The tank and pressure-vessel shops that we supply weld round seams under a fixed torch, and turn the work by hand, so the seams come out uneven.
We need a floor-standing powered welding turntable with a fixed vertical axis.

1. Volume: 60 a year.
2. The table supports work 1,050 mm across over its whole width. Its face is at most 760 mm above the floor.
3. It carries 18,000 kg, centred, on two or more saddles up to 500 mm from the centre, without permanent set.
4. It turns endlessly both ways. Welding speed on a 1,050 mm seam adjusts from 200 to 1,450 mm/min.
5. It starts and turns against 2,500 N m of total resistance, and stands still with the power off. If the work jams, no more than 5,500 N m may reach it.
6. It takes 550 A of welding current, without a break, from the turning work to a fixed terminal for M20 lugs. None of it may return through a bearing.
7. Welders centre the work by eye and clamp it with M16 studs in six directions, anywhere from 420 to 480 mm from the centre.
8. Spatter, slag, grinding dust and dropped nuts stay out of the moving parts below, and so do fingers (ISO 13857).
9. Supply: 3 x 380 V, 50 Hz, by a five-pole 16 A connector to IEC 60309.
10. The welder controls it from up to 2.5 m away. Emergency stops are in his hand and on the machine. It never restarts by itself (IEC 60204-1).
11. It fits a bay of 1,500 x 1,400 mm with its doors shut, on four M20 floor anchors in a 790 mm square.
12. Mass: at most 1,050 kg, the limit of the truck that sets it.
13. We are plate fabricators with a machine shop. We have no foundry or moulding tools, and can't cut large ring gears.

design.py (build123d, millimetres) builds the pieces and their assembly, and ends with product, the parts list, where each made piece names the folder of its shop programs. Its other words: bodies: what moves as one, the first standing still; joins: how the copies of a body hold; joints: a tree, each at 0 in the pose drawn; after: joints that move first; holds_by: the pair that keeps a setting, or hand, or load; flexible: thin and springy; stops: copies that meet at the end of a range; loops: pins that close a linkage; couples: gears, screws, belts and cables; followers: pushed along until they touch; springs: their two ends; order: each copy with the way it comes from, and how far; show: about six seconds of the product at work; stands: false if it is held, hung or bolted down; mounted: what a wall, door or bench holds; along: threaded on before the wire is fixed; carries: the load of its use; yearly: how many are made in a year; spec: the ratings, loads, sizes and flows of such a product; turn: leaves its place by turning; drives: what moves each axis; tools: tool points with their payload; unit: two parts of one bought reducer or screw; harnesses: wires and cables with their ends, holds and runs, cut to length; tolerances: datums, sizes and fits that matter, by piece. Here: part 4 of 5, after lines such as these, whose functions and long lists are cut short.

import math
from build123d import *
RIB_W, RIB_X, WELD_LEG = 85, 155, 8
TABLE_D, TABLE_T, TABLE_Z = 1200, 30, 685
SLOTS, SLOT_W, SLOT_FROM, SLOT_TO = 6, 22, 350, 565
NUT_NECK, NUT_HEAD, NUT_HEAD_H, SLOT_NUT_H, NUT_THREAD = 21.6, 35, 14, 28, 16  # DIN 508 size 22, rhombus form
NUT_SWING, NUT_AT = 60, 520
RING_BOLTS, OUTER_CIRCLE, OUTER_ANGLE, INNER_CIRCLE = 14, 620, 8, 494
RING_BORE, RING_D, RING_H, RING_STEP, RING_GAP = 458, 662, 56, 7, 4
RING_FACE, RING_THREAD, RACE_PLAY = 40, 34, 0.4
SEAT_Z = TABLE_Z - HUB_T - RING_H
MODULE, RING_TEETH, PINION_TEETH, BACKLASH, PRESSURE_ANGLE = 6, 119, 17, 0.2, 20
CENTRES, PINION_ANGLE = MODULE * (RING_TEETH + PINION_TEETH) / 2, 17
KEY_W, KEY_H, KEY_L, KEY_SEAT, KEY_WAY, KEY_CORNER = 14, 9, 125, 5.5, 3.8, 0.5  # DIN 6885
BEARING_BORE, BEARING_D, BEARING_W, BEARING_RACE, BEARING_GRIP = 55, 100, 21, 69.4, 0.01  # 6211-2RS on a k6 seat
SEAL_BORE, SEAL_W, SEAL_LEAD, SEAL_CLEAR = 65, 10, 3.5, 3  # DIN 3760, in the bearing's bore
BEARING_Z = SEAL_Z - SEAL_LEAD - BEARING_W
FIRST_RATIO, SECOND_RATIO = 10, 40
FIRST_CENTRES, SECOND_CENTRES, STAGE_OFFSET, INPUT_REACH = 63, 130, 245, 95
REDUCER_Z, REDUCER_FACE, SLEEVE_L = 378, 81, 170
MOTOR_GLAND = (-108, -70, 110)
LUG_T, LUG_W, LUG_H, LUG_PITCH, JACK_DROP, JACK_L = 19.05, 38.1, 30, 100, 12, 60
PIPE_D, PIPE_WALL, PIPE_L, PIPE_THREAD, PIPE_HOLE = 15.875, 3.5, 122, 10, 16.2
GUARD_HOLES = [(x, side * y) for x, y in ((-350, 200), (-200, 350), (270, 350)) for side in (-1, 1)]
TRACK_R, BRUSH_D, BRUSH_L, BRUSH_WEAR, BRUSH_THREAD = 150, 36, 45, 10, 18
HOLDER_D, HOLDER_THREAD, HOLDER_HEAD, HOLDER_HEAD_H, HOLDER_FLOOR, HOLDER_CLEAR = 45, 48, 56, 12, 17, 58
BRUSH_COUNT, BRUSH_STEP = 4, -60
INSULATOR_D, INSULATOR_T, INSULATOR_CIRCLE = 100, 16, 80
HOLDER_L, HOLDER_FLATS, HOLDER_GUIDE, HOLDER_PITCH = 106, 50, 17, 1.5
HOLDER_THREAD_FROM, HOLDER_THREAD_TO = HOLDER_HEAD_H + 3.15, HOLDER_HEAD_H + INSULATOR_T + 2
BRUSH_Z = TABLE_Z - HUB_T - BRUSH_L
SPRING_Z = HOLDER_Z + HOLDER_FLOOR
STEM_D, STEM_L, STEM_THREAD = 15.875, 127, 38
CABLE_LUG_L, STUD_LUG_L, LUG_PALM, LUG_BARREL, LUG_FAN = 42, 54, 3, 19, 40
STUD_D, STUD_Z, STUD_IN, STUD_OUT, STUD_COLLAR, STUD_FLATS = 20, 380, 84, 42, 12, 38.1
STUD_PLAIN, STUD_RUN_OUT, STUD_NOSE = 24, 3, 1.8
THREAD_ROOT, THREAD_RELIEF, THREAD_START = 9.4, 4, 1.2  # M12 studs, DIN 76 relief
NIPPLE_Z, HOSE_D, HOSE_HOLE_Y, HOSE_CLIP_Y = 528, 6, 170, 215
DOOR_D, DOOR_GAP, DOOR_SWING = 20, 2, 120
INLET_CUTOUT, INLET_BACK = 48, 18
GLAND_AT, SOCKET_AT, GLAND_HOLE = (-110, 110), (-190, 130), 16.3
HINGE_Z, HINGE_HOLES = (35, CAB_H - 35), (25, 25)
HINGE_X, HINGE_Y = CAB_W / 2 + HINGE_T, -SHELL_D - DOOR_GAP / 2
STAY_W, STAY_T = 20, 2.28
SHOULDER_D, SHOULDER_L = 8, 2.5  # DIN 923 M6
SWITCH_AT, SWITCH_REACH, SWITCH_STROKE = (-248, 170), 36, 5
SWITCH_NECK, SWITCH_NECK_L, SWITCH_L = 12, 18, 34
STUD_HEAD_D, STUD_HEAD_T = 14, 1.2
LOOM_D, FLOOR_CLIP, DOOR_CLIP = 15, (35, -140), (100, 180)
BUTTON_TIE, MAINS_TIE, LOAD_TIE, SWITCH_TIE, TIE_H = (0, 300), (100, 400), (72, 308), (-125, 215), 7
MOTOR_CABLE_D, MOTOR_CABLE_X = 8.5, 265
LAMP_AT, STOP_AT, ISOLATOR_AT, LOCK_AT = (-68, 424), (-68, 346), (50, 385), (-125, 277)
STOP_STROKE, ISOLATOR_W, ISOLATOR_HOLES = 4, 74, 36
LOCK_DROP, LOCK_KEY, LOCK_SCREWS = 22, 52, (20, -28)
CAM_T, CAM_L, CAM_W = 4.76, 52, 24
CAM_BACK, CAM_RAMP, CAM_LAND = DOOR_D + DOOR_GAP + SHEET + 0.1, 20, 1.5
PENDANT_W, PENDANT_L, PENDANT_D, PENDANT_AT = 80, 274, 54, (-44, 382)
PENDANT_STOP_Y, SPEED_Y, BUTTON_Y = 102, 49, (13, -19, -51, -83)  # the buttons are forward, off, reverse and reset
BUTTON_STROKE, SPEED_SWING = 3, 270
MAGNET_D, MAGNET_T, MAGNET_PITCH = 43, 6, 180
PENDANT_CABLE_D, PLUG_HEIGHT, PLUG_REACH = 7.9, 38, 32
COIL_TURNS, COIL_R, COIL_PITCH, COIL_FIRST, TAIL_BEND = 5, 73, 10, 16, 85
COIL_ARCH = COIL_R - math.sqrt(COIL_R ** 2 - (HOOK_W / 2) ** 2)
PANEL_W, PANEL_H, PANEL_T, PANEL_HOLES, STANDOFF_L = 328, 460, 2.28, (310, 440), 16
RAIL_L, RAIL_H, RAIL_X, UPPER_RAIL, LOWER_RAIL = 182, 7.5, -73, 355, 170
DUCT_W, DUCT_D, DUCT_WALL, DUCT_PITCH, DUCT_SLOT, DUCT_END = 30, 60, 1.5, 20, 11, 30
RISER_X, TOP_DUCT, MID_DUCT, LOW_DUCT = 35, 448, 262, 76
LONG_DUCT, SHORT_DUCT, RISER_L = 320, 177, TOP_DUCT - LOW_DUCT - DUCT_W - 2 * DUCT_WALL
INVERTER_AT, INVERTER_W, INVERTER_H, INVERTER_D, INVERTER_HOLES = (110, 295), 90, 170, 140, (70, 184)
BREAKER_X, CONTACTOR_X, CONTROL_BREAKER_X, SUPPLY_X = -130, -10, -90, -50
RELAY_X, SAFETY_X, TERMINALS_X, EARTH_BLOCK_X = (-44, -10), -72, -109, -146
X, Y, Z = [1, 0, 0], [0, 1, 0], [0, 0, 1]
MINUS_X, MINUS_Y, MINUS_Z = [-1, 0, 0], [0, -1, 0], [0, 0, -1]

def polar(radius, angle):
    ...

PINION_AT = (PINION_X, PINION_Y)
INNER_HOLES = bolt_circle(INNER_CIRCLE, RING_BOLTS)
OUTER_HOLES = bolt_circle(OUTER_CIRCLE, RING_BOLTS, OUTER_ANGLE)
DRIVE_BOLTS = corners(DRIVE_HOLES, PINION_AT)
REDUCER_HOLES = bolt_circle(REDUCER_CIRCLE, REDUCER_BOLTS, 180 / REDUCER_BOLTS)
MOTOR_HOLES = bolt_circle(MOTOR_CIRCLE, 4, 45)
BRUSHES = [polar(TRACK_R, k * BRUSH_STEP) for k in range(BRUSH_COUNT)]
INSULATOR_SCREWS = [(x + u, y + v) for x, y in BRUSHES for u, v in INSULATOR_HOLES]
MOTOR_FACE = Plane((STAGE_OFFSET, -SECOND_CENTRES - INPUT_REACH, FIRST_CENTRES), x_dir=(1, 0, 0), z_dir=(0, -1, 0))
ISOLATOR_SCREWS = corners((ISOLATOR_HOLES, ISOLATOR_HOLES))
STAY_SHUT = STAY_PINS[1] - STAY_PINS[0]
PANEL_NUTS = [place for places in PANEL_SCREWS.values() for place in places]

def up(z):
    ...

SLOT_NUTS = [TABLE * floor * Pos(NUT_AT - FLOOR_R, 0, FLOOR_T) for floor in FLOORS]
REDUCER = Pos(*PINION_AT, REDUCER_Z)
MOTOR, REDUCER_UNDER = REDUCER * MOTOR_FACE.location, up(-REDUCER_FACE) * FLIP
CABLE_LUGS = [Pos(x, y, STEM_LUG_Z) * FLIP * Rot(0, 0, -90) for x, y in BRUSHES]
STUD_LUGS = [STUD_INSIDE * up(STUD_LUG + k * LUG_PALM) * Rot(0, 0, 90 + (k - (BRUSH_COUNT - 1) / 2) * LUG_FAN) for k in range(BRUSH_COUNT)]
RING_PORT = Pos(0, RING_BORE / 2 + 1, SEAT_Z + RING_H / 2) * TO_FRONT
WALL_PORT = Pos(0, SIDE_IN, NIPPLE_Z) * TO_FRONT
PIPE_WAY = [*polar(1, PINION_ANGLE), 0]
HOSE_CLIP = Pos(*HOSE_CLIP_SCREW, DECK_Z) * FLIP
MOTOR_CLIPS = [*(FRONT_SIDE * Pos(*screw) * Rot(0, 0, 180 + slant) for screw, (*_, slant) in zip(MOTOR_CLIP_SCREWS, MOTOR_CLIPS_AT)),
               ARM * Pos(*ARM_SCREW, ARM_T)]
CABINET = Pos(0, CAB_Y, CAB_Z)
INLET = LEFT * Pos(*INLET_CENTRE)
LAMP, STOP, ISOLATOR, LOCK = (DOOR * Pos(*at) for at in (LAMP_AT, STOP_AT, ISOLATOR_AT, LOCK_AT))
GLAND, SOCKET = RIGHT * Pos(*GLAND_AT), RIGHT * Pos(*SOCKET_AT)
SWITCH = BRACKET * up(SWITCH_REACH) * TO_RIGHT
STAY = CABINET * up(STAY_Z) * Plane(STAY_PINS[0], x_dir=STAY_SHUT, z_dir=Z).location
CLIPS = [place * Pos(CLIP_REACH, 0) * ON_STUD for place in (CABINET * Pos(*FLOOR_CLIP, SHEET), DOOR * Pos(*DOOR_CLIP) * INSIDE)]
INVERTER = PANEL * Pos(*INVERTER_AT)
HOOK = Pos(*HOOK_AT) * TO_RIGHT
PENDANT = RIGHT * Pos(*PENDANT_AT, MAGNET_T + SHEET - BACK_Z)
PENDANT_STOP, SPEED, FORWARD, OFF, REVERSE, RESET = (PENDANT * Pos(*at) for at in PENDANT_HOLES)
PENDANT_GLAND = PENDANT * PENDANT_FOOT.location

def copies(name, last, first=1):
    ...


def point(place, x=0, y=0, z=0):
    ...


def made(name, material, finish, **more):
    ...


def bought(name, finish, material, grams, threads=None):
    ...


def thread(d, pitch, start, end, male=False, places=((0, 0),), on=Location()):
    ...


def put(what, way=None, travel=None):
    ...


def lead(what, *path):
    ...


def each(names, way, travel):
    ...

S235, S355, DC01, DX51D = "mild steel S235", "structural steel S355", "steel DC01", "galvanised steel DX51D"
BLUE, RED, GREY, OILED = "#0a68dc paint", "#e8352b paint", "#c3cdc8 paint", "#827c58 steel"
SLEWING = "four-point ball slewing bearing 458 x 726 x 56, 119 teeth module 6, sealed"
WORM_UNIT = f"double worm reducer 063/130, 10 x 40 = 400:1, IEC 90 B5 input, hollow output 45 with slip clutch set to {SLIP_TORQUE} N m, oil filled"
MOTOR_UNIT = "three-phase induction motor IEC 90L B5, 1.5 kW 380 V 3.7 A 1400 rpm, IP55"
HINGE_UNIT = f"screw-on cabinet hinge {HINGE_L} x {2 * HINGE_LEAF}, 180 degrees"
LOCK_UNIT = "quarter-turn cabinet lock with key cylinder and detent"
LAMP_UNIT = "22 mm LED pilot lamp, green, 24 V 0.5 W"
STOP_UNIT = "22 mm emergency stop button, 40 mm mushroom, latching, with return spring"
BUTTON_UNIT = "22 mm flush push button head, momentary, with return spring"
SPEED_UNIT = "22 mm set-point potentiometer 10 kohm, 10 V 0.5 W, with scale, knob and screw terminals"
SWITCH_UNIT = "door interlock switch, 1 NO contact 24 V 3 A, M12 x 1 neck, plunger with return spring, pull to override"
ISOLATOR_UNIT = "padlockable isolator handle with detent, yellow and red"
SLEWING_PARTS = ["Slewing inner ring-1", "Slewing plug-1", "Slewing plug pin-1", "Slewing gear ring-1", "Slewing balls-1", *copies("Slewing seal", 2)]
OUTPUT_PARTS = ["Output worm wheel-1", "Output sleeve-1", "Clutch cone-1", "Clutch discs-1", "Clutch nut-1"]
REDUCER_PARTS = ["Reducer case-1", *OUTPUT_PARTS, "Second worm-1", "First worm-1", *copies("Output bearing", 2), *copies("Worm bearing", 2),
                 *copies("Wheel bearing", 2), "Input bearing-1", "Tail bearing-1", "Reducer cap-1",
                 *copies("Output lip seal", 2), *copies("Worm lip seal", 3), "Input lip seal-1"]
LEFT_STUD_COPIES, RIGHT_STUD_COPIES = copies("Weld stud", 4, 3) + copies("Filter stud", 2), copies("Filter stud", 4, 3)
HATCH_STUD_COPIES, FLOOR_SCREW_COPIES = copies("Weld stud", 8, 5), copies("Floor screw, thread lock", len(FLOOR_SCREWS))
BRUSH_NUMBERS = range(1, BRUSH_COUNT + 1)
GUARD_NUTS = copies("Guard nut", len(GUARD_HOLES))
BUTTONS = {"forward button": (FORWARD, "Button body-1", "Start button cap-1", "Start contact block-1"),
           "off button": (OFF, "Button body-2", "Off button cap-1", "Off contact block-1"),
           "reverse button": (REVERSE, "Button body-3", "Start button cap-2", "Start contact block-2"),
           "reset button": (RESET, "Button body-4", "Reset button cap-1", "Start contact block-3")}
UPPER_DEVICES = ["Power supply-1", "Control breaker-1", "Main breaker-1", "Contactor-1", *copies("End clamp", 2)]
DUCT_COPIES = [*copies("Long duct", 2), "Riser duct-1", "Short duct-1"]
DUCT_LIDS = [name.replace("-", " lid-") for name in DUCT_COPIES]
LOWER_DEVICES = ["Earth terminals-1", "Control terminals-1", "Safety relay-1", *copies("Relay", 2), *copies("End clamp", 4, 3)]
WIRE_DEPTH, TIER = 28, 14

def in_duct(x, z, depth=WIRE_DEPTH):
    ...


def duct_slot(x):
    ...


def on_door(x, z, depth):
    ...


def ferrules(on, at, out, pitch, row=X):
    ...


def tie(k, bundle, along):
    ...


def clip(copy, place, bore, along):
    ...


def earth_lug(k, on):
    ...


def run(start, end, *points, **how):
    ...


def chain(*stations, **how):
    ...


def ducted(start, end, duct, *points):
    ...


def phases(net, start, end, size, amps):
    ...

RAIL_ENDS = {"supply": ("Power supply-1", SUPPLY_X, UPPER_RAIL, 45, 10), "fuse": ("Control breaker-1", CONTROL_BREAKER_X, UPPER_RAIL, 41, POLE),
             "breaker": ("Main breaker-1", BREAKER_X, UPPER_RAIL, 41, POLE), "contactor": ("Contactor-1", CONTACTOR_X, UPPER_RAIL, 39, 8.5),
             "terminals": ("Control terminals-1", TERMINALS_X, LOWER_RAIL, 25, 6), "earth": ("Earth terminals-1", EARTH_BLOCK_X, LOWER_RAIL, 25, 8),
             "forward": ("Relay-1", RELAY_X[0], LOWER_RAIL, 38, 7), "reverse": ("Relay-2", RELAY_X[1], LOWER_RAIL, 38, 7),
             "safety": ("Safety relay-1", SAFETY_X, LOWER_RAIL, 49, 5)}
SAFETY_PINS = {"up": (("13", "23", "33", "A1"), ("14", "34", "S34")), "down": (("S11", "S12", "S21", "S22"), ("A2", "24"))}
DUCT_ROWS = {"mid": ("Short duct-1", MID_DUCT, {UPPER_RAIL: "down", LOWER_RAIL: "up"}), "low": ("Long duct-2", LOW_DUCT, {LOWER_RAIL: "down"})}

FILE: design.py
def cabinet_harness():
    ends = {f"{name}_{side}": ferrules(on, in_duct(x, rail + way * half), [0, 0, way], pitch)
            for name, (on, x, rail, half, pitch) in RAIL_ENDS.items() for side, way in (("up", 1), ("down", -1))}
    for side, tiers in SAFETY_PINS.items():
        end = ends[f"safety_{side}"]
        end["pins"] = {pin: point(Pos(*end["at"]), (k - (len(pins) - 1) / 2) * end["pitch"], (0.5 - tier) * TIER)
                       for tier, pins in enumerate(tiers) for k, pin in enumerate(pins)}
    inverter_foot = INVERTER_AT[1] - INVERTER_H / 2
    ends |= {
        "inlet": ferrules("Mains inlet-1", point(INLET, z=-INLET_BACK), X, 8, Y),
        "mains": ferrules("Inverter-1", in_duct(90, inverter_foot, 50), MINUS_Z, 9),
        "signals": ferrules("Inverter-1", in_duct(130, inverter_foot, 50), MINUS_Z, 5),
        "pendant": {"on": "Pendant socket-1", "by": "solder", "at": point(SOCKET, z=-14), "out": MINUS_X, "row": Y, "pitch": 1.5},
        "shell_earth": earth_lug(1, "Earth stud-1"), "door_earth": earth_lug(2, "Earth stud-2"),
        "door_switch": ferrules("Door switch-1", point(SWITCH, z=-SWITCH_L), Y, 12, Z),
        **{f"isolator_{side}": {**ferrules("Isolator switch-1", point(ISOLATOR, 0, way * 27, -40), [0, 0, way], 8), "after": "Hinge screw-1"}
           for side, way in (("up", 1), ("down", -1))},
        "stop": ferrules("Stop contact block-1", point(STOP, 11, 0, -34), X, 9, Z),
        "lamp": ferrules("Lamp-1", point(LAMP, 10, 0, -34), X, 8, Y),
    }
    holds = {row: {"at": in_duct(RISER_X, z), "along": Z} for row, (_, z, _) in DUCT_ROWS.items()}
    runs = [ducted("low", "mid", "Riser duct-1")]
    for row, (duct, z, sides) in DUCT_ROWS.items():
        last = row
        for x, name in sorted(((duct_slot(x), f"{name}_{sides[rail]}") for name, (_, x, rail, *_) in RAIL_ENDS.items() if rail in sides), reverse=True):
            if (tap := f"{row}{x}") not in holds:
                holds[tap] = {"at": in_duct(x, z), "along": MINUS_X}
                runs.append(ducted(last, tap, duct))
            through_slot = in_duct(x, z + (DUCT_W / 2 + 4) * (1 if name.endswith("down") else -1))
            runs.append(run(tap, name, through_slot, dressed=True))
            last = tap
    holds |= {
        **{f"over_{name}": {"at": in_duct(RAIL_ENDS[name][1], TOP_DUCT), "along": MINUS_X} for name in ("contactor", "supply", "fuse")},
        "under_mains": {"at": in_duct(82, LOW_DUCT), "along": X}, "under_signals": {"at": in_duct(130, LOW_DUCT), "along": X},
        "wall": {"at": in_duct(170, SOCKET_AT[1], 80), "along": MINUS_Y},
        "floor_clip": clip("Cable clip-1", CLIPS[0], LOOM_D, MINUS_Y), "door_clip": clip("Cable clip-2", CLIPS[1], LOOM_D, Z),
        "button_tie": tie(1, 4.5, MINUS_X), "mains_tie": tie(2, 7.5, Z),
        "load_tie": tie(3, 7.5, [-0.707, 0, 0.707]), "switch_tie": tie(4, 5, [0, -0.707, -0.707]),
        **{name: {"at": on_door(*at), "along": Z, "body": "door"}
           for name, at in (("door_low", (100, 225, 16)), ("door_high", (100, 280, 22)), ("buttons", (-24, 322, 22)))},
    }
    runs += [
        ducted("mid", "over_contactor", "Riser duct-1", in_duct(RISER_X, TOP_DUCT)),
        ducted("over_contactor", "over_supply", "Long duct-1"), ducted("over_supply", "over_fuse", "Long duct-1"),
        *[run(f"over_{name}", f"{name}_up", dressed=True) for name in ("contactor", "supply", "fuse")],
        run("over_fuse", "breaker_up", in_duct(BREAKER_X, TOP_DUCT), dressed=True),
        ducted("low", "under_mains", "Long duct-2"), ducted("under_mains", "under_signals", "Long duct-2"),
        run("under_mains", "mains", dressed=True), run("under_signals", "signals", dressed=True),
        run("under_signals", "wall", in_duct(170, LOW_DUCT), dressed=True), run("wall", "pendant"), run("wall", "shell_earth"),
        run(f"low{duct_slot(EARTH_BLOCK_X)}", "inlet", in_duct(-174, LOW_DUCT), in_duct(-174, LOW_DUCT, 85), in_duct(-110, LOW_DUCT, 120),
            point(INLET, z=-80), dressed=True),
        run(f"mid{duct_slot(EARTH_BLOCK_X)}", "switch_tie", in_duct(-173, MID_DUCT), dressed=True), run("switch_tie", "door_switch"),
        run("low", "floor_clip", in_duct(RISER_X, 15), dressed=True),
        run("floor_clip", "door_clip", point(CABINET, 0, -230, 70), point(CABINET, 60, -235, 110), cover="spiral"),
        run("door_clip", "door_low"), run("door_low", "door_earth"), run("door_low", "door_high"),
        *chain("door_high", "load_tie", "isolator_down", dressed=True),
        run("door_high", "mains_tie"), run("mains_tie", "isolator_up", on_door(MAINS_TIE[0], 460, 20), on_door(ISOLATOR_AT[0], 460, 40), dressed=True),
        run("door_high", "button_tie", dressed=True), run("button_tie", "buttons"), run("buttons", "stop"), run("buttons", "lamp"),
    ]
    control, fine, earth = "0.5 mm2 blue 600 V", "0.25 mm2 blue 600 V", "2.5 mm2 green-yellow"
    wires = [
        *phases("L", "inlet", "isolator_up", 2.5, 5), *phases("1L", "isolator_down", "breaker_up", 2.5, 5),
        *phases("2L", "breaker_down", "contactor_up", 1.5, 5), *phases("3L", "contactor_down", "mains", 1.5, 5),
        ["2L1", "contactor_up.1", "fuse_up.1", "1.5 mm2 brown", 0.3], ["4L1", "fuse_down.1", "supply_down.2", "1.5 mm2 brown", 0.3],
        ["N", "inlet.4", "supply_down.1", "1.5 mm2 blue", 0.3],
        ["PE", "inlet.5", "earth_down.1", earth], ["PE", "earth_down.2", "shell_earth.1", earth],
        ["PE", "earth_down.3", "door_earth.1", earth], ["PE", "earth_up.2", "mains.4", earth],
        *[[net, start, end, fine if "pendant" in start + end else control, amps] for net, start, end, amps in (
            ("+24V", "supply_up.1", "terminals_up.1", 0.4),
            ("+24V", "terminals_down.2", "door_switch.1", 0.1), ("DOOR", "door_switch.2", "safety_up.A1", 0.1), ("0V", "terminals_down.7", "safety_down.A2", 0.1),
            ("S11", "safety_down.S11", "stop.1", 0.05), ("CH1", "stop.2", "pendant.8", 0.05), ("S12", "pendant.9", "safety_down.S12", 0.05),
            ("S21", "safety_down.S21", "stop.3", 0.05), ("CH2", "stop.4", "pendant.10", 0.05), ("S22", "pendant.11", "safety_down.S22", 0.05),
            ("RESET", "pendant.12", "contactor_down.5", 0.05), ("S34", "contactor_up.5", "safety_up.S34", 0.05),
            ("+24V", "terminals_up.2", "safety_up.13", 0.2), ("COIL", "safety_up.14", "contactor_up.4", 0.2),
            ("+24V", "terminals_up.3", "safety_up.23", 0.02), ("STO", "safety_down.24", "signals.7", 0.02),
            ("+24V", "terminals_down.3", "safety_up.33", 0.08), ("SAFE", "safety_up.34", "reverse_up.3", 0.08),
            ("SAFE", "reverse_up.3", "forward_up.3", 0.08), ("SAFE", "forward_up.3", "signals.8", 0.07),
            ("READY", "signals.9", "terminals_up.4", 0.07), ("READY", "terminals_up.4", "lamp.1", 0.02), ("READY", "terminals_down.4", "pendant.1", 0.05),
            ("0V", "supply_up.2", "terminals_up.5", 0.4), ("0V", "terminals_up.6", "contactor_down.4", 0.2), ("0V", "terminals_up.7", "forward_up.4", 0.05),
            ("0V", "terminals_up.8", "reverse_up.4", 0.05), ("0V", "terminals_down.5", "lamp.2", 0.02), ("0V", "terminals_down.8", "signals.3", 0.02),
            ("HOLD", "pendant.2", "reverse_down.1", 0.05), ("HOLD", "reverse_down.1", "forward_down.1", 0.05),
            ("FWD", "pendant.3", "reverse_down.3", 0.05), ("FWD", "reverse_down.3", "forward_down.2", 0.05),
            ("REV", "pendant.4", "reverse_down.2", 0.05), ("REV", "reverse_down.2", "forward_down.3", 0.05),
            ("FWD_COIL", "reverse_up.1", "forward_up.2", 0.05), ("REV_COIL", "forward_up.1", "reverse_up.2", 0.05),
            ("DI1", "forward_down.4", "signals.1", 0.01), ("DI2", "reverse_down.4", "signals.2", 0.01),
            ("+10V", "signals.4", "pendant.5", 0.01), ("SPEED", "signals.5", "pendant.6", 0.01), ("ACM", "signals.6", "pendant.7", 0.01))],
        ["0V>PE", "terminals_down.6", "earth_up.3", "1.5 mm2 green-yellow"],
    ]
    return {"name": "Cabinet", "after": "Plate screw-1", "ends": ends, "holds": holds, "runs": runs, "wires": wires}


def motor_harness():
    cores = (("U", "brown", 3.7), ("V", "black", 3.7), ("W", "grey", 3.7), ("PE", "green-yellow", 0))
    clips = {name: clip(f"Motor cable clip-{k}", place, MOTOR_CABLE_D, list(-Plane(place).y_dir))
             for k, (name, place) in enumerate(zip(("low_clip", "high_clip", "arm_clip"), MOTOR_CLIPS), 1)}
    return {"name": "Motor", "after": "Short duct lid-1",
            "ends": {"output": ferrules("Inverter-1", point(INVERTER, 0, -INVERTER_H / 2, -GLAND_AT[0] - STANDOFF_L - PANEL_T), MINUS_Z, 9),
                     "motor": {"on": "Motor-1", "by": "lead", "at": point(MOTOR, *MOTOR_GLAND), "out": MINUS_Z, "row": X}},
            "holds": {"gland": {"by": "Cable gland-1", "at": point(GLAND, z=8.5), "along": X}, **clips},
            "runs": chain("output", "gland", "arm_clip", "low_clip", "high_clip", "motor"),
            "cables": [{"kind": "4x1.5 screened cable", "d": MOTOR_CABLE_D, "from": "output", "to": "motor",
                        "cores": [[net, str(k), str(k), colour, amps] for k, (net, colour, amps) in enumerate(cores, 1)]}]}


def frame_bond():
    return {"name": "Frame bond", "after": "Earth nut-3", "ends": {"shell": earth_lug(3, "Earth stud-3"), "frame": earth_lug(4, "Earth screw-1")},
            "runs": [run("shell", "frame")], "wires": [["PE", "shell.1", "frame.1", "6 mm2 green-yellow"]]}


def return_lead(k):
    def lug(name, place, length, size, on):
        return {"on": on, "drawn": f"{name}-{k}", "by": f"ring M{size}", "at": point(place, length, 0, LUG_PALM / 2),
                "out": list(Plane(place).x_dir), "amps": 200, "mm2": 95}
    return {"name": f"Welding return {k}",
            "ends": {"brush": lug("Cable lug", CABLE_LUGS[k - 1], CABLE_LUG_L, 12, f"Brush stem-{k}"),
                     f"stud{k}": lug("Stud lug", STUD_LUGS[k - 1], STUD_LUG_L, STUD_D, "Return stud-1")},
            "runs": [run("brush", f"stud{k}")], "wires": [["WORK", "brush.1", f"stud{k}.1", "95 mm2 flex black", 158]]}


def grease_line():
    return {"name": "Grease line", "after": "Grease fitting-2",
            "ends": {"race": {"on": "Grease fitting-1", "by": "fitting", "at": point(RING_PORT, z=18), "out": MINUS_Y},
                     "nipple": {"on": "Grease fitting-2", "by": "fitting", "at": point(WALL_PORT, z=18), "out": MINUS_Y}},
            "holds": {"hose_clip": clip("Hose clip-1", HOSE_CLIP, HOSE_D, Y)},
            "runs": chain("race", "hose_clip", "nipple"),
            "cables": [{"kind": "PA grease hose 6x3", "d": HOSE_D, "from": "race", "to": "nipple"}]}


def cable_coil():
    """The pendant's cable as it is stowed: in a loop from the gland, in turns over the hook, and on to the plug."""
    middle, corner = COIL_PITCH / 2 + COIL_ARCH - COIL_R, COIL_R / math.cos(math.radians(15))
    turns = [point(HOOK * Pos(0, middle), *polar(corner, 180 - angle), COIL_FIRST + COIL_PITCH * angle / 360)
             for angle in range(15, 360 * COIL_TURNS - 90, 30)]
    loop, (x, y, _) = point(PENDANT_GLAND, z=TAIL_BEND), turns[0]
    return [loop, [x, y, loop[2]], *turns, point(Pos(*turns[-1]), y=-2 * COIL_R), point(SOCKET, PLUG_REACH + COIL_R, 0, PLUG_HEIGHT)]


def pendant_harness():
    side, high, low = PENDANT_W / 2 - 8, -14, -38
    cores = (("READY", "white", 0.05), ("HOLD", "brown", 0.05), ("FWD", "green", 0.05), ("REV", "yellow", 0.05),
             ("+10V", "grey", 0.01), ("SPEED", "pink", 0.01), ("ACM", "blue", 0.01), ("CH1", "red", 0.05),
             ("S12", "black", 0.05), ("CH2", "violet", 0.05), ("S22", "grey-pink", 0.05), ("RESET", "red-blue", 0.05))
    # From the gland upward: copy, height, half width and pin pitch
    devices = {"reset": ("Start contact block-3", BUTTON_Y[3], 20, 10), "rev": ("Start contact block-2", BUTTON_Y[2], 20, 10),
               "off": ("Off contact block-1", BUTTON_Y[1], 20, 10), "fwd": ("Start contact block-1", BUTTON_Y[0], 20, 10),
               "dial": ("Speed dial-1", SPEED_Y, 10, 4), "mushroom": ("Stop contact block-2", PENDANT_STOP_Y, 20, 5)}
    ends = {name: ferrules(on, point(PENDANT, half, y, low), Y, pitch, Z) for name, (on, y, half, pitch) in devices.items()}
    ends |= {"plug": {"on": "Pendant socket-1", "drawn": "Pendant plug-1", "by": "M12 12", "at": point(SOCKET, PLUG_REACH, 0, PLUG_HEIGHT), "out": Y,
                      "after": "Pendant plug-1", "fitted_in_place": True},
             "jacket": {"by": "strip", "at": point(PENDANT_GLAND, z=-16), "along": Z}}
    branches = {name: y for name, (_, y, *_) in devices.items() if name != "mushroom"}
    holds = {f"by_{name}": {"at": point(PENDANT, side, y, high), "along": Z} for name, y in branches.items()}
    runs = [run("pendant_gland", "plug", *cable_coil(), cover="sleeve"), run("pendant_gland", "jacket"), *chain("jacket", *holds, dressed=True),
            *[run(f"by_{name}", name, point(PENDANT, side, y, low), dressed=True) for name, y in branches.items()],
            run("by_dial", "mushroom", *[point(PENDANT, side, PENDANT_STOP_Y, z) for z in (high, low)], dressed=True)]
    pins = ("off.1", "off.2", "fwd.2", "rev.2", "dial.1", "dial.2", "dial.3", "mushroom.1", "mushroom.2", "mushroom.3", "mushroom.4", "reset.2")
    links = (("S12", "mushroom.2", "reset.1", "black"), ("HOLD", "off.2", "rev.1", "brown"), ("HOLD", "rev.1", "fwd.1", "brown"))
    return {"name": "Pendant", "after": "Gland nut-3", "ends": ends, "runs": runs,
            "holds": {**holds, "pendant_gland": {"by": "Cable gland-2", "at": point(PENDANT_GLAND, z=8.5), "along": Z}},
            "cables": [{"kind": "12x0.25 screened cable", "d": PENDANT_CABLE_D, "from": "plug", "to": "jacket",
                        "cores": [[net, str(k), str(k), colour, amps] for k, (net, colour, amps) in enumerate(cores, 1)]}],
            "wires": [*[[net, f"jacket.{k}", pin, f"0.25 mm2 {colour}", amps] for k, ((net, colour, amps), pin) in enumerate(zip(cores, pins), 1)],
                      *[[net, start, end, f"0.25 mm2 {colour}", 0.05] for net, start, end, colour in links]]}


product = {
    "name": "Welding turntable positioner",
    "yearly": 60,
    "pieces": {
        **made("Base plate", S355, BLUE), **made("Front side plate", S355, BLUE), **made("Rear side plate", S355, BLUE),
        **made("Rib", S355, BLUE), **made("Deck", S235, BLUE), **made("Cable arm", S235, BLUE),
        **made("Cabinet bar", S235, BLUE), **made("Jack lug", S235, BLUE, threads=thread(12, 1.75, 0, LUG_T, places=[(0, -JACK_DROP)])),
        **made("Guard floor", S235, RED), **made("Guard band", S235, RED), **made("Hatch cover", S235, RED),
        **made("Slot floor", S235, "blackened steel"),
        **made("Grease pipe", S235, RED, threads=thread(10, 1, 0, -PIPE_THREAD)),
        **made("Faceplate", S355, OILED), **made("Centre cover", S235, OILED),
        **made("Drive plate", S235, BLUE), **made("Bearing tube", S235, BLUE), **made("Reducer flange", S235, BLUE),
        **made("Pinion shaft", "alloy steel 42CrMo4", "steel"),
        **made("End washer", "steel C45", "blackened steel"),
        **made("Brush insulator", "phenolic laminate", "#6b3f22 plastic", threads=thread(HOLDER_THREAD, HOLDER_PITCH, 0, INSULATOR_T)),
        **made("Brush holder", "brass C360", "brass", threads=thread(HOLDER_THREAD, HOLDER_PITCH, HOLDER_THREAD_FROM, HOLDER_THREAD_TO, True)),
        **made("Brush stem", "copper", "copper", threads=thread(12, 1.75, 0, STEM_THREAD - THREAD_RELIEF, True)
               + thread(12, 1.75, STEM_L - BRUSH_THREAD + THREAD_RELIEF, STEM_L, True)),
        **made("Brush spring", "spring steel", "steel"),
        **made("Return stud", "copper", "copper", threads=thread(STUD_D, 2.5, -STUD_IN, -STUD_PLAIN, True)
               + thread(STUD_D, 2.5, STUD_COLLAR + STUD_RUN_OUT, STUD_COLLAR + STUD_OUT, True)),
        **made("Stud bush", "phenolic laminate", "#6b3f22 plastic"),
        **made("Cabinet shell", DC01, GREY), **made("Cabinet end", DC01, GREY), **made("Door", DC01, GREY),
        **made("Hinge strip", S235, GREY), **made("Door gasket", "foam", "black rubber"), **made("Lock cam", S355, "zinc steel"),
        **made("Door stay", DX51D, "zinc steel"), **made("Stay angle", DC01, GREY), **made("Stay hanger", S235, GREY),
        **made("Mounting plate", DX51D, "zinc steel"), **made("Switch bracket", DX51D, "zinc steel"),
        **made("Filter retainer", DX51D, "zinc steel"), **made("Filter mat", "foam", "black rubber"),
        **made("Pendant box", "aluminium 5052-H32", GREY), **made("Pendant back", "aluminium 5052-H32", GREY),
        **made("Pendant gasket", "foam", "black rubber"), **made("Cable hook", S235, BLUE),

        "Frame weld": bought(f"MAG filler wire ISO 14341 G3Si1, laid as a fillet of {WELD_LEG} leg", BLUE, S355, 950),
        "Slewing inner ring": bought(SLEWING, "steel", "alloy steel 42CrMo4", 27000, thread(16, 2, 0, RING_THREAD, places=INNER_HOLES)
                                     + thread(10, 1, 0, -10, on=up(-SEAT_Z) * RING_PORT)),
        "Slewing gear ring": bought(SLEWING, "steel", "alloy steel 42CrMo4", 51000, thread(16, 2, RING_H, RING_H - RING_THREAD, places=OUTER_HOLES)),
        "Slewing plug": bought(SLEWING, "steel", "alloy steel 42CrMo4", 110), "Slewing plug pin": bought(SLEWING, "steel", "steel C45", 11),
        "Slewing balls": bought(SLEWING, "chrome", "bearing steel 100Cr6", 2200),
        "Slewing seal": bought(SLEWING, "black rubber", "rubber NBR", 35),
        "Reducer case": bought(WORM_UNIT, BLUE, "cast iron", 33700, thread(12, 1.75, REDUCER_FACE, REDUCER_FACE - 22, places=REDUCER_HOLES)
                               + thread(12, 1.75, 0, -22, places=REDUCER_HOLES, on=REDUCER_UNDER)
                               + thread(10, 1.5, 0, -15, places=MOTOR_HOLES, on=MOTOR_FACE.location)),
        "Reducer cap": bought(WORM_UNIT, "black plastic", "PA6", 60),
        "Output worm wheel": bought(WORM_UNIT, "bronze", "bronze CuSn12", 11400),
        "Output sleeve": bought(WORM_UNIT, "steel", "steel C45", 3900), "Clutch cone": bought(WORM_UNIT, "steel", "steel C45", 2100),
        "Clutch discs": bought(WORM_UNIT, "blackened steel", "spring steel", 740),
        "Clutch nut": bought(WORM_UNIT, "blackened steel", "steel C45", 170),
        "Clutch cover": bought("protective cover for the output of a size 130 worm gear, with slip clutch", "black plastic", "PA6", 250),
        "Second worm": bought(WORM_UNIT, "steel", "case-hardening steel 20MnCr5", 6500),
        "First worm": bought(WORM_UNIT, "steel", "case-hardening steel 20MnCr5", 900),
        **{f"{name} bearing": bought(WORM_UNIT, "chrome", "bearing steel 100Cr6", grams)
           for name, grams in (("Output", 600), ("Worm", 580), ("Wheel", 245), ("Input", 190), ("Tail", 130))},
        **{f"{name} lip seal": bought(WORM_UNIT, "black rubber", "rubber NBR", grams) for name, grams in (("Output", 28), ("Worm", 16), ("Input", 14))},
        "Motor": bought(MOTOR_UNIT, BLUE, "aluminium A380", 11500),
        "Motor cowl": bought(MOTOR_UNIT, BLUE, DC01, 500),
        "Motor shaft": bought(MOTOR_UNIT, "blackened steel", "steel C45", 5000),
        "Bearing inner ring": {"bought": "BEARING 6211-2RS"}, "Bearing outer ring": {"bought": "BEARING 6211-2RS"},
        "Circlip": {**bought("internal circlip DIN 472 100 x 3", "blackened steel", "spring steel", 42), "flexible": True},
        "Pinion seal": bought(f"shaft seal DIN 3760 AS {SEAL_BORE} x {BEARING_D} x {SEAL_W}, packed with grease", "black rubber", "rubber NBR", 50),
        "Reducer key": bought(f"parallel key DIN 6885 A 14 x 9 x {KEY_L}", "steel", "steel C45", 120),
        "Brush": bought("copper-graphite earthing brush 36 x 45, 200 A, tapped M12", "#5a4034 plastic", "graphite", 220, thread(12, 1.75, 0, BRUSH_THREAD + 3)),
        "Cable lug": bought("tubular crimp lug 95 mm2, M12", "copper", "copper", 45),
        "Stud lug": bought("tubular crimp lug 95 mm2, M20", "copper", "copper", 55),
        "Grease fitting": bought("straight lubrication fitting M10 x 1 for 6 mm hose", "brass", "brass C360", 14, thread(10, 1, 0, -7, True)),
        "Slot nut": bought(f"rhombus T-slot nut to DIN 508, M{NUT_THREAD} x {SLOT_W}, class 10, put in from above", "blackened steel", "steel C45", 115,
                           thread(NUT_THREAD, 2, 0, SLOT_NUT_H)),
        "Guard nut": bought("hexagon weld nut DIN 929 M8", RED, S235, 6, thread(8, 1.25, -0.9, 6.5)),
        "Grease nipple": bought("grease nipple DIN 71412 A M10 x 1", "zinc steel", "steel", 7, thread(10, 1, 0, -5.5, True)),

        "Fixed hinge leaf": bought(HINGE_UNIT, "chrome", "zinc", 32), "Door hinge leaf": bought(HINGE_UNIT, "chrome", "zinc", 26),
        "Stay screw": bought(f"slotted pan head screw with shoulder DIN 923 M6 x {SHOULDER_L}", "zinc steel", "steel", 5.5, thread(6, 1, 0, -9, True)),
        "Lock body": bought(LOCK_UNIT, "chrome", "zinc", 150, thread(4, 0.7, 0, 5.5, places=[(0, y) for y in LOCK_SCREWS])),
        "Lock handle": bought(LOCK_UNIT, "chrome", "zinc", 42, thread(6, 1, 0.2 - CAM_BACK - CAM_T, 13 - CAM_BACK - CAM_T)),
        "Lamp": bought(LAMP_UNIT, "#2c3440 plastic", "PC V0", 18, thread(22, 1, 0, -18, True)),
        "Lamp lens": bought(LAMP_UNIT, "#12a58c plastic", "PC", 3),
        "Device nut": bought("panel device ring nut M22 x 1", "black plastic", "PA6", 2, thread(22, 1, 0, 7)),
        "Stop legend": bought("emergency stop backing ring for a 22 mm hole", "#e6d835 plastic", "ABS", 6),
        "Stop button body": bought(STOP_UNIT, "chrome", "zinc", 45, thread(22, 1, 0, -16, True)),
        "Stop mushroom": bought(STOP_UNIT, "#e8403c plastic", "PC", 18),
        **{f"{name} contact block": bought(f"switch block {contacts}, 24 V 3 A, with M22 fixing collar", "black plastic", "PA6 V0", 30, thread(22, 1, 0, -15.5))
           for name, contacts in (("Stop", "2 NC, positive opening"), ("Off", "1 NC"), ("Start", "1 NO"))},
        "Button body": bought(BUTTON_UNIT, "chrome", "zinc", 35, thread(22, 1, 0, -16, True)),
        "Start button cap": bought(BUTTON_UNIT, "#1f9d55 plastic", "PC", 4), "Off button cap": bought(BUTTON_UNIT, "#e8403c plastic", "PC", 4),
        "Reset button cap": bought(BUTTON_UNIT, "#1f5fd0 plastic", "PC", 4),
        "Speed dial": bought(SPEED_UNIT, "light grey plastic", "PC V0", 24, thread(22, 1, 0, -16, True)),
        "Speed knob": bought(SPEED_UNIT, "black plastic", "ABS", 7),
        "Pot magnet": bought(f"rubber-coated pot magnet {MAGNET_D} x {MAGNET_T}, tapped M4, 85 N", "black rubber", "steel", 30, thread(4, 0.7, 0, MAGNET_T)),
        "Pendant plug": bought("angled cable plug M12, 12 poles, 30 V 1.5 A, screened, with solder cups", "nickel", "zinc", 50, thread(12, 1, 6, 14, True)),
        "Isolator plate": bought(ISOLATOR_UNIT, "#f7c818 plastic", "PC V0", 55, thread(4, 0.7, 0, 7.5, places=ISOLATOR_SCREWS)),
        "Isolator knob": bought(ISOLATOR_UNIT, "#e8403c plastic", "PA6-GF30 V0", 40),
        "Isolator switch": bought("door-mounted isolator switch, 3 poles, 400 V 25 A", "dark grey plastic", "PA6-GF30 V0", 130),
        "Mains inlet": bought("panel inlet IEC 60309, 3P+N+E 400 V 16 A, with lid", "#e23a48 plastic", "PA6 V0", 150),
        "Mains connector": bought("cable connector IEC 60309, 3P+N+E 400 V 16 A", "#dcd9d2 plastic", "PA6 V0", 160),
        "Warning label": bought("self-adhesive warning triangle, 50 mm", "#f0e44a plastic", "PVC", 0.5),
        "Cable gland": {"bought": "GLAND M16"},
        "Pendant socket": bought("panel socket M12, 12 poles, 30 V 1.5 A, M16 x 1.5 fixing", "nickel", "brass C360", 25,
                                 thread(16, 1.5, 0, -14, True) + thread(12, 1, 5, 14)),
        "Gland nut": bought("gland lock nut M16 x 1.5", "nickel", "brass C360", 5, thread(16, 1.5, 0, 4)),
        "Earth washer": bought("toothed lock washer DIN 6798 A 6.4", "zinc steel", "spring steel", 0.35),
        "Earth lug": bought("crimp ring terminal DIN 46234, 2.5 to 6 mm2, M6", "tin", "copper", 1.8),
        **{name: bought(f"projection weld screw M6 x {length}, flat head {STUD_HEAD_D}", "copper", S235, grams, thread(6, 1, 0, length, True))
           for name, length, grams in (("Earth stud", 16, 5), ("Weld stud", 12, 4), ("Filter stud", 8, 3))},
        **{name: bought(f"rubber-lined cable clamp DIN 3016, {bore} x 12, for M6", "zinc steel", "steel", grams)
           for name, bore, grams in (("Cable clip", LOOM_D, 9), ("Motor cable clip", MOTOR_CABLE_D, 7), ("Hose clip", HOSE_D, 6))},
        "Door switch": bought(SWITCH_UNIT, "black plastic", "PBT-GF30 V0", 28, thread(SWITCH_NECK, 1, 0, SWITCH_NECK_L, True)),
        "Door switch plunger": bought(SWITCH_UNIT, "white plastic", "acetal (POM)", 1.5),
        "Switch nut": bought("panel nut M12 x 1", "nickel", "brass C360", 1.5, thread(SWITCH_NECK, 1, 0, 3)),
        "Tie mount": bought("self-adhesive cable tie mount 28 x 28", "white plastic", "PA6", 2),
        "DIN rail": bought(f"DIN rail 35 x 7.5, {RAIL_L} long", "zinc steel", "steel", 60),
        "Long duct": bought(f"slotted wiring duct 30 x 60, {LONG_DUCT} long", "grey plastic", "PVC", 70),
        "Short duct": bought(f"slotted wiring duct 30 x 60, {SHORT_DUCT} long", "grey plastic", "PVC", 40),
        "Riser duct": bought(f"slotted wiring duct 30 x 60, {RISER_L} long", "grey plastic", "PVC", 75),
        **{f"{name} duct lid": bought(f"snap-on lid for 30 mm wiring duct, {length:.0f} long", "grey plastic", "PVC", round(0.07 * length))
           for name, length in (("Long", LONG_DUCT), ("Short", SHORT_DUCT), ("Riser", RISER_L))},
        "Inverter": bought("frequency inverter 3 x 380 V 1.5 kW 4 A, with fan, keypad, motor overload and phase loss protection, "
                           "safe torque off and a ready contact", "#2b2e33 plastic", "PC-ABS V0", 1500),
        "Main breaker": bought("circuit breaker 3 poles C10, 400 V", "white plastic", "PA6 V0", 330),
        "Control breaker": bought("circuit breaker 1 pole C2, 230 V", "white plastic", "PA6 V0", 110),
        "Contactor": bought("contactor 3 poles 400 V 9 A, 1 NC mirror contact, coil 24 V DC 5 W with suppressor", "light grey plastic", "PA6 V0", 480),
        "Power supply": bought("rail power supply 230 V to 24 V 1.5 A 36 W, short-circuit proof", "dark grey plastic", "PC V0", 130),
        "Relay": bought("relay with 4 change-over contacts 5 A, coil 24 V DC 1 W with diode, on a rail socket", "#d98b2b plastic", "PC V0", 90),
        "Safety relay": bought("emergency stop relay 24 V DC 2 W, two channels with cross-short detection, monitored reset, 3 NO contacts 6 A",
                               "#f7c818 plastic", "PA6 V0", 180),
        "Control terminals": bought("rail terminal block, 8 ways 2.5 mm2, with bridges", "grey plastic", "PA6 V0", 70),
        "Earth terminals": bought("rail earth terminal block, 3 ways 4 mm2", "#8fbf2f plastic", "PA6 V0", 60),
        "End clamp": bought("snap-on end clamp for 35 mm DIN rail, 5 wide", "grey plastic", "PA6 V0", 5),

        "Cover screw": {"bought": "ISO10642 M6x20", "finish": OILED}, "Table screw, thread lock": {"bought": "ISO4762 M16x55", "finish": OILED},
        # Brass, as the welding current passes through them
        **{name: {"bought": "ISO4032 M12", "finish": "brass"} for name in ("Wear stop nut", "Stem nut")},
        "Stud nut": {"bought": "ISO4032 M20", "finish": "brass"}, "Stud washer": {"bought": "ISO7089 M20", "finish": "brass"},
        # The M16 screws are of class 10.9 and tightened to 200 N m
        **{name: {"bought": size} for size, names in {
            "ISO4762 M6x30": ["Insulator screw"], "ISO4762 M6x10": ["Stay peg screw"],
            "ISO4017 M16x60": ["Ring bolt"], "ISO4017 M16x45": ["Drive bolt"], "ISO4017 M12x60": ["Jack screw"],
            "ISO4017 M12x40": ["Reducer bolt, thread lock"], "ISO4017 M12x20": ["Clutch cover bolt, thread lock"], "ISO4017 M10x30": ["Motor bolt, thread lock"],
            "ISO4017 M8x45": ["Guard bolt"], "ISO4017 M8x16": ["Cabinet bolt"], "ISO4017 M6x10": ["Clip screw", "Earth screw"],
            "ISO10642 M12x30": ["End screw, thread lock"], "ISO10642 M6x16": ["Floor screw, thread lock"], "ISO10642 M4x12": ["Hinge screw"],
            "ISO7045 M6x10": ["Cam screw, thread lock", "Plate screw"], "ISO7045 M4x6": ["Lock screw", "Rail screw", "Magnet screw"],
            "ISO7045 M4x8": ["Pendant screw", "Duct screw", "Inverter screw"], "ISO7045 M4x12": ["Isolator screw", "Inlet screw"],
            "ISO4032 M12": ["Jack nut"], "ISO4032 M4": ["Inlet nut"],
            "ISO4032 M6": ["Earth nut", "Clip nut", "Hatch nut", "Filter nut", "Bracket nut", "Stay nut, thread lock"],
            "ISO7089 M16": ["Ring washer", "Drive washer"], "ISO7089 M12": ["Reducer washer"], "ISO7089 M10": ["Motor washer"],
            "ISO7089 M8": ["Guard washer", "Cabinet washer"], "ISO7089 M6": ["Insulator washer"],
            "STANDOFF M6x16": ["Standoff"], "CLINCH M4": ["Clinch nut", "Plate nut"],
        }.items() for name in names},
    },
    "bodies": {
        "frame": ["Base plate-1"],
        "table": ["Faceplate-1", "Slewing gear ring-1", "Centre cover-1", *copies("Table screw, thread lock", RING_BOLTS), *copies("Cover screw", 4),
                  *copies("Slot floor", SLOTS), *FLOOR_SCREW_COPIES, *copies("Slot nut", SLOTS)],
        "pinion": ["Pinion shaft-1", "Reducer key-1", "Bearing inner ring-1", *OUTPUT_PARTS, "End washer-1", "End screw, thread lock-1"],
        "second worm": ["Second worm-1"],
        "rotor": ["Motor shaft-1", "First worm-1"],
        **{f"brush {k}": [f"Brush-{k}", f"Brush stem-{k}", f"Wear stop nut-{k}", f"Cable lug-{k}", f"Stem nut-{k}"] for k in BRUSH_NUMBERS},
        "door": ["Door-1", "Door gasket-1", *copies("Door hinge leaf", 2), *copies("Hinge screw", 8, 5), "Hinge strip-2",
                 "Lock body-1", *copies("Lock screw", 2), "Lamp-1", "Lamp lens-1", "Device nut-1", "Stop legend-1", "Stop button body-1",
                 "Stop contact block-1", "Isolator plate-1", "Isolator switch-1", *copies("Isolator screw", 4),
                 "Earth stud-2", "Earth washer-2", "Earth lug-2", "Earth nut-2", "Weld stud-2", "Cable clip-2", "Clip nut-2", *copies("Tie mount", 3),
                 "Stay angle-1", "Stay peg screw-1", "Stay nut, thread lock-1"],
        "stay": ["Door stay-1"],
        "lock": ["Lock handle-1", "Lock cam-1", "Cam screw, thread lock-1"],
        "isolator": ["Isolator knob-1"],
        "stop button": ["Stop mushroom-1"],
        "door switch": ["Door switch plunger-1"],
        "pendant stop": ["Stop mushroom-2"],
        "speed knob": ["Speed knob-1"],
        **{name: [cap] for name, (_, _, cap, _) in BUTTONS.items()},
    },
    "joins": [
        # MAG fillet welds on frame and drive housing; stitch welds on the guard; TIG, ground flush, on the cabinet
        *[[plate, other, "weld"] for plate in ("Front side plate-1", "Rear side plate-1", *copies("Rib", 4)) for other in ("Base plate-1", "Deck-1")],
        *[[f"Rib-{k}", "Front side plate-1" if k % 2 else "Rear side plate-1", "weld"] for k in (1, 2, 3, 4)],
        *[[f"Frame weld-{k}", plate, "weld"] for k, side in enumerate(("Front", "Rear"), 1) for plate in ("Base plate-1", f"{side} side plate-1")],
        *[[bar, "Front side plate-1", "weld"] for bar in (*copies("Cabinet bar", 2), "Cable arm-1")],
        *[[name, "Deck-1", "weld"] for name in (*copies("Jack lug", 2), "Cable hook-1")],
        ["Drive plate-1", "Bearing tube-1", "weld"], ["Reducer flange-1", "Bearing tube-1", "weld"],
        *[["Guard floor-1", name, "weld"] for name in ("Guard band-1", *HATCH_STUD_COPIES, *GUARD_NUTS)],
        ["Grease pipe-1", "Guard band-1", "weld"],
        *[[nut, floor, "rests"] for nut, floor in zip(copies("Slot nut", SLOTS), copies("Slot floor", SLOTS))],
        *[[end, "Cabinet shell-1", "weld"] for end in copies("Cabinet end", 2)],
        ["Bearing inner ring-1", "Pinion shaft-1", "press"], ["Circlip-1", "Bearing tube-1", "snap"], ["Pinion seal-1", "Bearing tube-1", "press"],
        *[[name, "Cabinet shell-1", "press"] for name in copies("Standoff", 4)],
        *[["Hinge strip-1", name, "weld"] for name in ("Cabinet shell-1", *copies("Cabinet end", 2))],
        ["Hinge strip-2", "Door-1", "weld"],  # both strips by short TIG stitches, and across their ends
        ["Stay angle-1", "Door-1", "weld"], ["Stay hanger-1", "Cabinet end-2", "weld"],
        *[["Cabinet shell-1", name, "weld"] for name in ("Earth stud-1", "Earth stud-3", *LEFT_STUD_COPIES, *RIGHT_STUD_COPIES)],
        ["Earth stud-2", "Door-1", "weld"], ["Weld stud-1", "Cabinet end-1", "weld"], ["Weld stud-2", "Door-1", "weld"],
        *[[name, "Door-1", "glue"] for name in copies("Tie mount", 3)], ["Tie mount-4", "Cabinet shell-1", "glue"],
        ["Door gasket-1", "Door-1", "glue"], ["Warning label-1", "Cabinet shell-1", "glue"],
        ["Mains connector-1", "Mains inlet-1", "press"],
        *[[name, "Mounting plate-1", "press"] for name in copies("Plate nut", len(PANEL_NUTS))],
        *[[name, "Pendant box-1", "press"] for name in copies("Clinch nut", 4)], ["Pendant gasket-1", "Pendant back-1", "glue"],
        *[[name, "Cabinet shell-1", "magnet"] for name in copies("Pot magnet", 2)],
        *[[lid, duct, "snap"] for lid, duct in zip(DUCT_LIDS, DUCT_COPIES)],
        *[[name, "DIN rail-1", "snap"] for name in UPPER_DEVICES], *[[name, "DIN rail-2", "snap"] for name in LOWER_DEVICES],
    ],

    "joints": [
        {"name": "table", "type": "hinge", "on": "frame", "moves": "table", "at": [0, 0, SEAT_Z + RING_H / 2], "axis": Z},
        {"name": "pinion", "type": "hinge", "on": "frame", "moves": "pinion", "at": [*PINION_AT, BEARING_Z + BEARING_W / 2], "axis": Z},
        {"name": "second worm", "type": "hinge", "on": "frame", "moves": "second worm", "at": point(REDUCER, 0, -SECOND_CENTRES), "axis": X},
        {"name": "rotor", "type": "hinge", "on": "frame", "moves": "rotor", "at": point(MOTOR), "axis": Y},
        *[{"name": f"brush {k}", "type": "slide", "on": "frame", "moves": f"brush {k}", "at": [x, y, BRUSH_Z], "axis": Z, "range": [-5, BRUSH_WEAR]}
          for k, (x, y) in enumerate(BRUSHES, 1)],
        {"name": "door", "type": "hinge", "on": "frame", "moves": "door", "at": point(CABINET, HINGE_X, HINGE_Y, HINGE_Z[0]), "axis": Z,
         "range": [0, DOOR_SWING], "after": {"lock": 90}, "holds_by": "hand"},
        {"name": "stay", "type": "hinge", "on": "door", "moves": "stay", "at": point(STAY, z=STAY_T / 2), "axis": Z},
        {"name": "lock", "type": "hinge", "on": "door", "moves": "lock", "at": point(LOCK), "axis": MINUS_Y, "range": [0, 90],
         "holds_by": ["Lock body-1", "Lock handle-1"]},
        {"name": "isolator", "type": "hinge", "on": "door", "moves": "isolator", "at": point(ISOLATOR), "axis": MINUS_Y, "range": [0, 90],
         "holds_by": ["Isolator plate-1", "Isolator knob-1"]},
        {"name": "stop button", "type": "slide", "on": "door", "moves": "stop button", "at": point(STOP), "axis": Y, "range": [0, STOP_STROKE],
         "holds_by": ["Stop button body-1", "Stop mushroom-1"]},
        {"name": "door switch", "type": "slide", "on": "frame", "moves": "door switch", "at": point(SWITCH), "axis": MINUS_Y, "range": [-2, SWITCH_STROKE]},
        {"name": "pendant stop", "type": "slide", "on": "frame", "moves": "pendant stop", "at": point(PENDANT_STOP), "axis": MINUS_X,
         "range": [0, STOP_STROKE], "holds_by": ["Stop button body-2", "Stop mushroom-2"]},
        {"name": "speed knob", "type": "hinge", "on": "frame", "moves": "speed knob", "at": point(SPEED), "axis": MINUS_X,
         "range": [-SPEED_SWING / 2, SPEED_SWING / 2], "holds_by": ["Speed dial-1", "Speed knob-1"]},
        *[{"name": name, "type": "slide", "on": "frame", "moves": name, "at": point(place), "axis": MINUS_X, "range": [0, BUTTON_STROKE]}
          for name, (place, *_) in BUTTONS.items()],
    ],
    "loops": [{"between": ["stay", "frame"], "type": "slot", "at": point(STAY, STAY_SHUT.length, 0, STAY_T / 2), "axis": Z, "along": list(Plane(STAY).x_dir)}],
    "stops": [
        {"joint": "door", "at": DOOR_SWING, "between": ["Door stay-1", "Stay screw-1"]},
        *[{"joint": name, "at": end, "between": [f"Stop mushroom-{k}", f"Stop button body-{k}"]}
          for k, name in enumerate(("stop button", "pendant stop"), 1) for end in (0, STOP_STROKE)],
        *[{"joint": name, "at": end, "between": [cap, body]} for name, (_, body, cap, _) in BUTTONS.items() for end in (0, BUTTON_STROKE)],
    ],
    "couples": [
        {"follows": "pinion", "drive": "table", "ratio": -RING_TEETH / PINION_TEETH, "between": ["Pinion shaft-1", "Slewing gear ring-1"]},
        {"follows": "second worm", "drive": "pinion", "ratio": SECOND_RATIO, "between": ["Second worm-1", "Output worm wheel-1"], "unit": True},
        {"follows": "rotor", "drive": "second worm", "ratio": FIRST_RATIO, "between": ["First worm-1", "Second worm-1"], "unit": True},
    ],
    "followers": [{"joint": f"brush {k}", "between": [f"Brush-{k}", "Faceplate-1"], "toward": 1} for k in BRUSH_NUMBERS]
    + [{"joint": "door switch", "between": ["Door switch plunger-1", "Door-1"], "toward": 1}],
    "springs": [{"copy": f"Brush spring-{k}", "from": ["frame", [x, y, SPRING_Z]], "to": [f"brush {k}", [x, y, BRUSH_Z]]}
                for k, (x, y) in enumerate(BRUSHES, 1)],
    # 1,400 rpm / 2,800 = 0.5 rpm. The peak is the slip clutch's 720 N m x 7 x 0.95, the rating two thirds of it; the 40:1 worm holds the table at rest.
    "drives": [{"joint": "table", "by": ["Motor-1", "Motor shaft-1"], "rated": 3200, "peak": 4800, "speed": 3, "brake": False}],
    "harnesses": [cabinet_harness(), pendant_harness(), motor_harness(), frame_bond(), *map(return_lead, BRUSH_NUMBERS), grease_line()],
    "tools": [{"on": "Faceplate-1", "at": [0, 0, TABLE_Z], "payload_kg": 20000}],
    "carries": [{"on": ["Faceplate-1"], "newtons": 196000}],
    "stands": False, "mounted": ["Base plate-1"],
    "order": [
        put("Base plate-1"),
        put(["Front side plate-1", "Rear side plate-1"], Z, 30),
        put(copies("Rib", 4), Z, 560), put(copies("Frame weld", 2), Z, 560),  # the beads are laid before the deck goes on
        put([*copies("Cabinet bar", 2), "Cable arm-1"], MINUS_Y, 160),
        {"group": "deck", "steps": [put("Deck-1"), put(copies("Jack lug", 2), MINUS_Z, 30), put("Cable hook-1", X, 30)]},
        put("@deck", Z, 60),
        put(SLEWING_PARTS, Z, 30),
        *[lead(f"{name}-{k}", [0, 0, -80], [-x, -y, 0], [-600, 0, 0]) for name in ("Ring washer", "Ring bolt") for k, (x, y) in enumerate(INNER_HOLES, 1)],
        {"group": "drive housing", "steps": [put("Bearing tube-1"), put("Reducer flange-1", MINUS_Z, 30), put("Drive plate-1", Z, 70)]},
        {"group": "pinion unit", "steps": [  # the shaft is pressed in against a sleeve under the bearing's inner ring
            put("@drive housing"), put(["Bearing inner ring-1", "Bearing outer ring-1"], Z, 60), *each(["Circlip-1", "Pinion seal-1"], Z, 30),
            put("Pinion shaft-1", Z, 340), put("Reducer key-1", [*polar(1, PINION_ANGLE + 180), 0], 140)]},
        {"group": "drive", "steps": [
            put(REDUCER_PARTS),
            put("@pinion unit", Z, 220),
            *[lead(f"{name}-{k}", [0, 0, 45], [4 * x, 4 * y, 0])
              for name in ("Reducer washer", "Reducer bolt, thread lock") for k, (x, y) in enumerate(REDUCER_HOLES, 1)],
            put("End washer-1", MINUS_Z, 20), put("End screw, thread lock-1", MINUS_Z, 40),
            put("Clutch cover-1", MINUS_Z, 60), put(copies("Clutch cover bolt, thread lock", 4), MINUS_Z, 70),
            put(["Motor-1", "Motor cowl-1", "Motor shaft-1"], MINUS_Y, 60),
            *[lead(f"{name}-{k}", [0, -31, 0], [0, 0, 5 * z])
              for name in ("Motor washer", "Motor bolt, thread lock") for k, (_, z) in enumerate(MOTOR_HOLES, 1)]]},
        lead("@drive", [0, 0, -135], [500, 0, 0]),
        put(copies("Drive washer", 4), MINUS_Z, 20), put(copies("Drive bolt", 4, 3), MINUS_Z, 47),
        *[lead(f"Drive bolt-{k}", [0, 0, -47], [-150, 0, 0], [0, -y, 0], [-750, 0, 0]) for k, (_, y) in enumerate(DRIVE_BOLTS[:2], 1)],
        put(copies("Jack nut", 2), X, 20), put(copies("Jack screw", 2), X, 70),
        {"group": "guard", "steps": [
            put("Guard floor-1"), put(HATCH_STUD_COPIES + GUARD_NUTS, Z, 60), put("Guard band-1", Z, 80),
            put("Grease pipe-1", PIPE_WAY, 140), put("Grease nipple-2", PIPE_WAY, 30),
            put("Hatch cover-1", MINUS_Z, 30), put(copies("Hatch nut", 4), MINUS_Z, 30)]},
        put("@guard", Z, 100),
        *[lead(f"{name}-{k}", [0, 0, -50], [0, math.copysign(400, y), 0])
          for name in ("Guard washer", "Guard bolt") for k, (_, y) in enumerate(GUARD_HOLES, 1)],
        lead("Grease fitting-1", [0, -30, 0], [0, 0, 100]), put(["Grease nipple-1", "Stud bush-1"], Y, 300),
        *[lead(name, [0, 0, -60], [0, -100, 0], [-650, 0, 0]) for name in ("Hose clip-1", "Clip screw-1")],
        lead(["Grease fitting-2", "Stud bush-2"], [0, -120, 0], [-650, 0, 0]),
        put("Return stud-1", Y, 80),
        *each(["Stud washer-1", "Stud nut-1", *copies("Stud lug", BRUSH_COUNT), "Stud nut-3"], MINUS_Y, 70), *each(["Stud washer-2", "Stud nut-2"], Y, 60),
        {"group": "faceplate", "steps": [put("Faceplate-1"), put(copies("Slot floor", SLOTS), MINUS_Z, 20), put(FLOOR_SCREW_COPIES, MINUS_Z, 30)]},
        put("@faceplate", Z, 50), put(copies("Table screw, thread lock", RING_BOLTS), Z, 70),
        put("Centre cover-1", Z, 20), put(copies("Cover screw", 4), Z, 30),
        *[{**put(f"Slot nut-{k}", Z, 50), "turn": {"at": point(place), "axis": Z, "angle": NUT_SWING}} for k, place in enumerate(SLOT_NUTS, 1)],
        *[step for k in BRUSH_NUMBERS for step in (
            {"group": f"brush and stem {k}", "steps": [put(f"Brush-{k}"), put(f"Brush stem-{k}", MINUS_Z, 30)]},
            {"group": f"brush unit {k}", "steps": [
                put(f"Brush holder-{k}"), put(f"Brush insulator-{k}", Z, 120), put(f"Brush spring-{k}", Z, 100),
                put(f"@brush and stem {k}", Z, 170), *each([f"Wear stop nut-{k}", f"Cable lug-{k}", f"Stem nut-{k}"], MINUS_Z, 50)]},
            put(f"@brush unit {k}", MINUS_Z, 120))],
        put(copies("Insulator washer", len(INSULATOR_SCREWS)), MINUS_Z, 20), put(copies("Insulator screw", len(INSULATOR_SCREWS)), MINUS_Z, 40),
        {"group": "roof", "steps": [put("Cabinet end-2"), put("Stay hanger-1", MINUS_Z, 30)]},
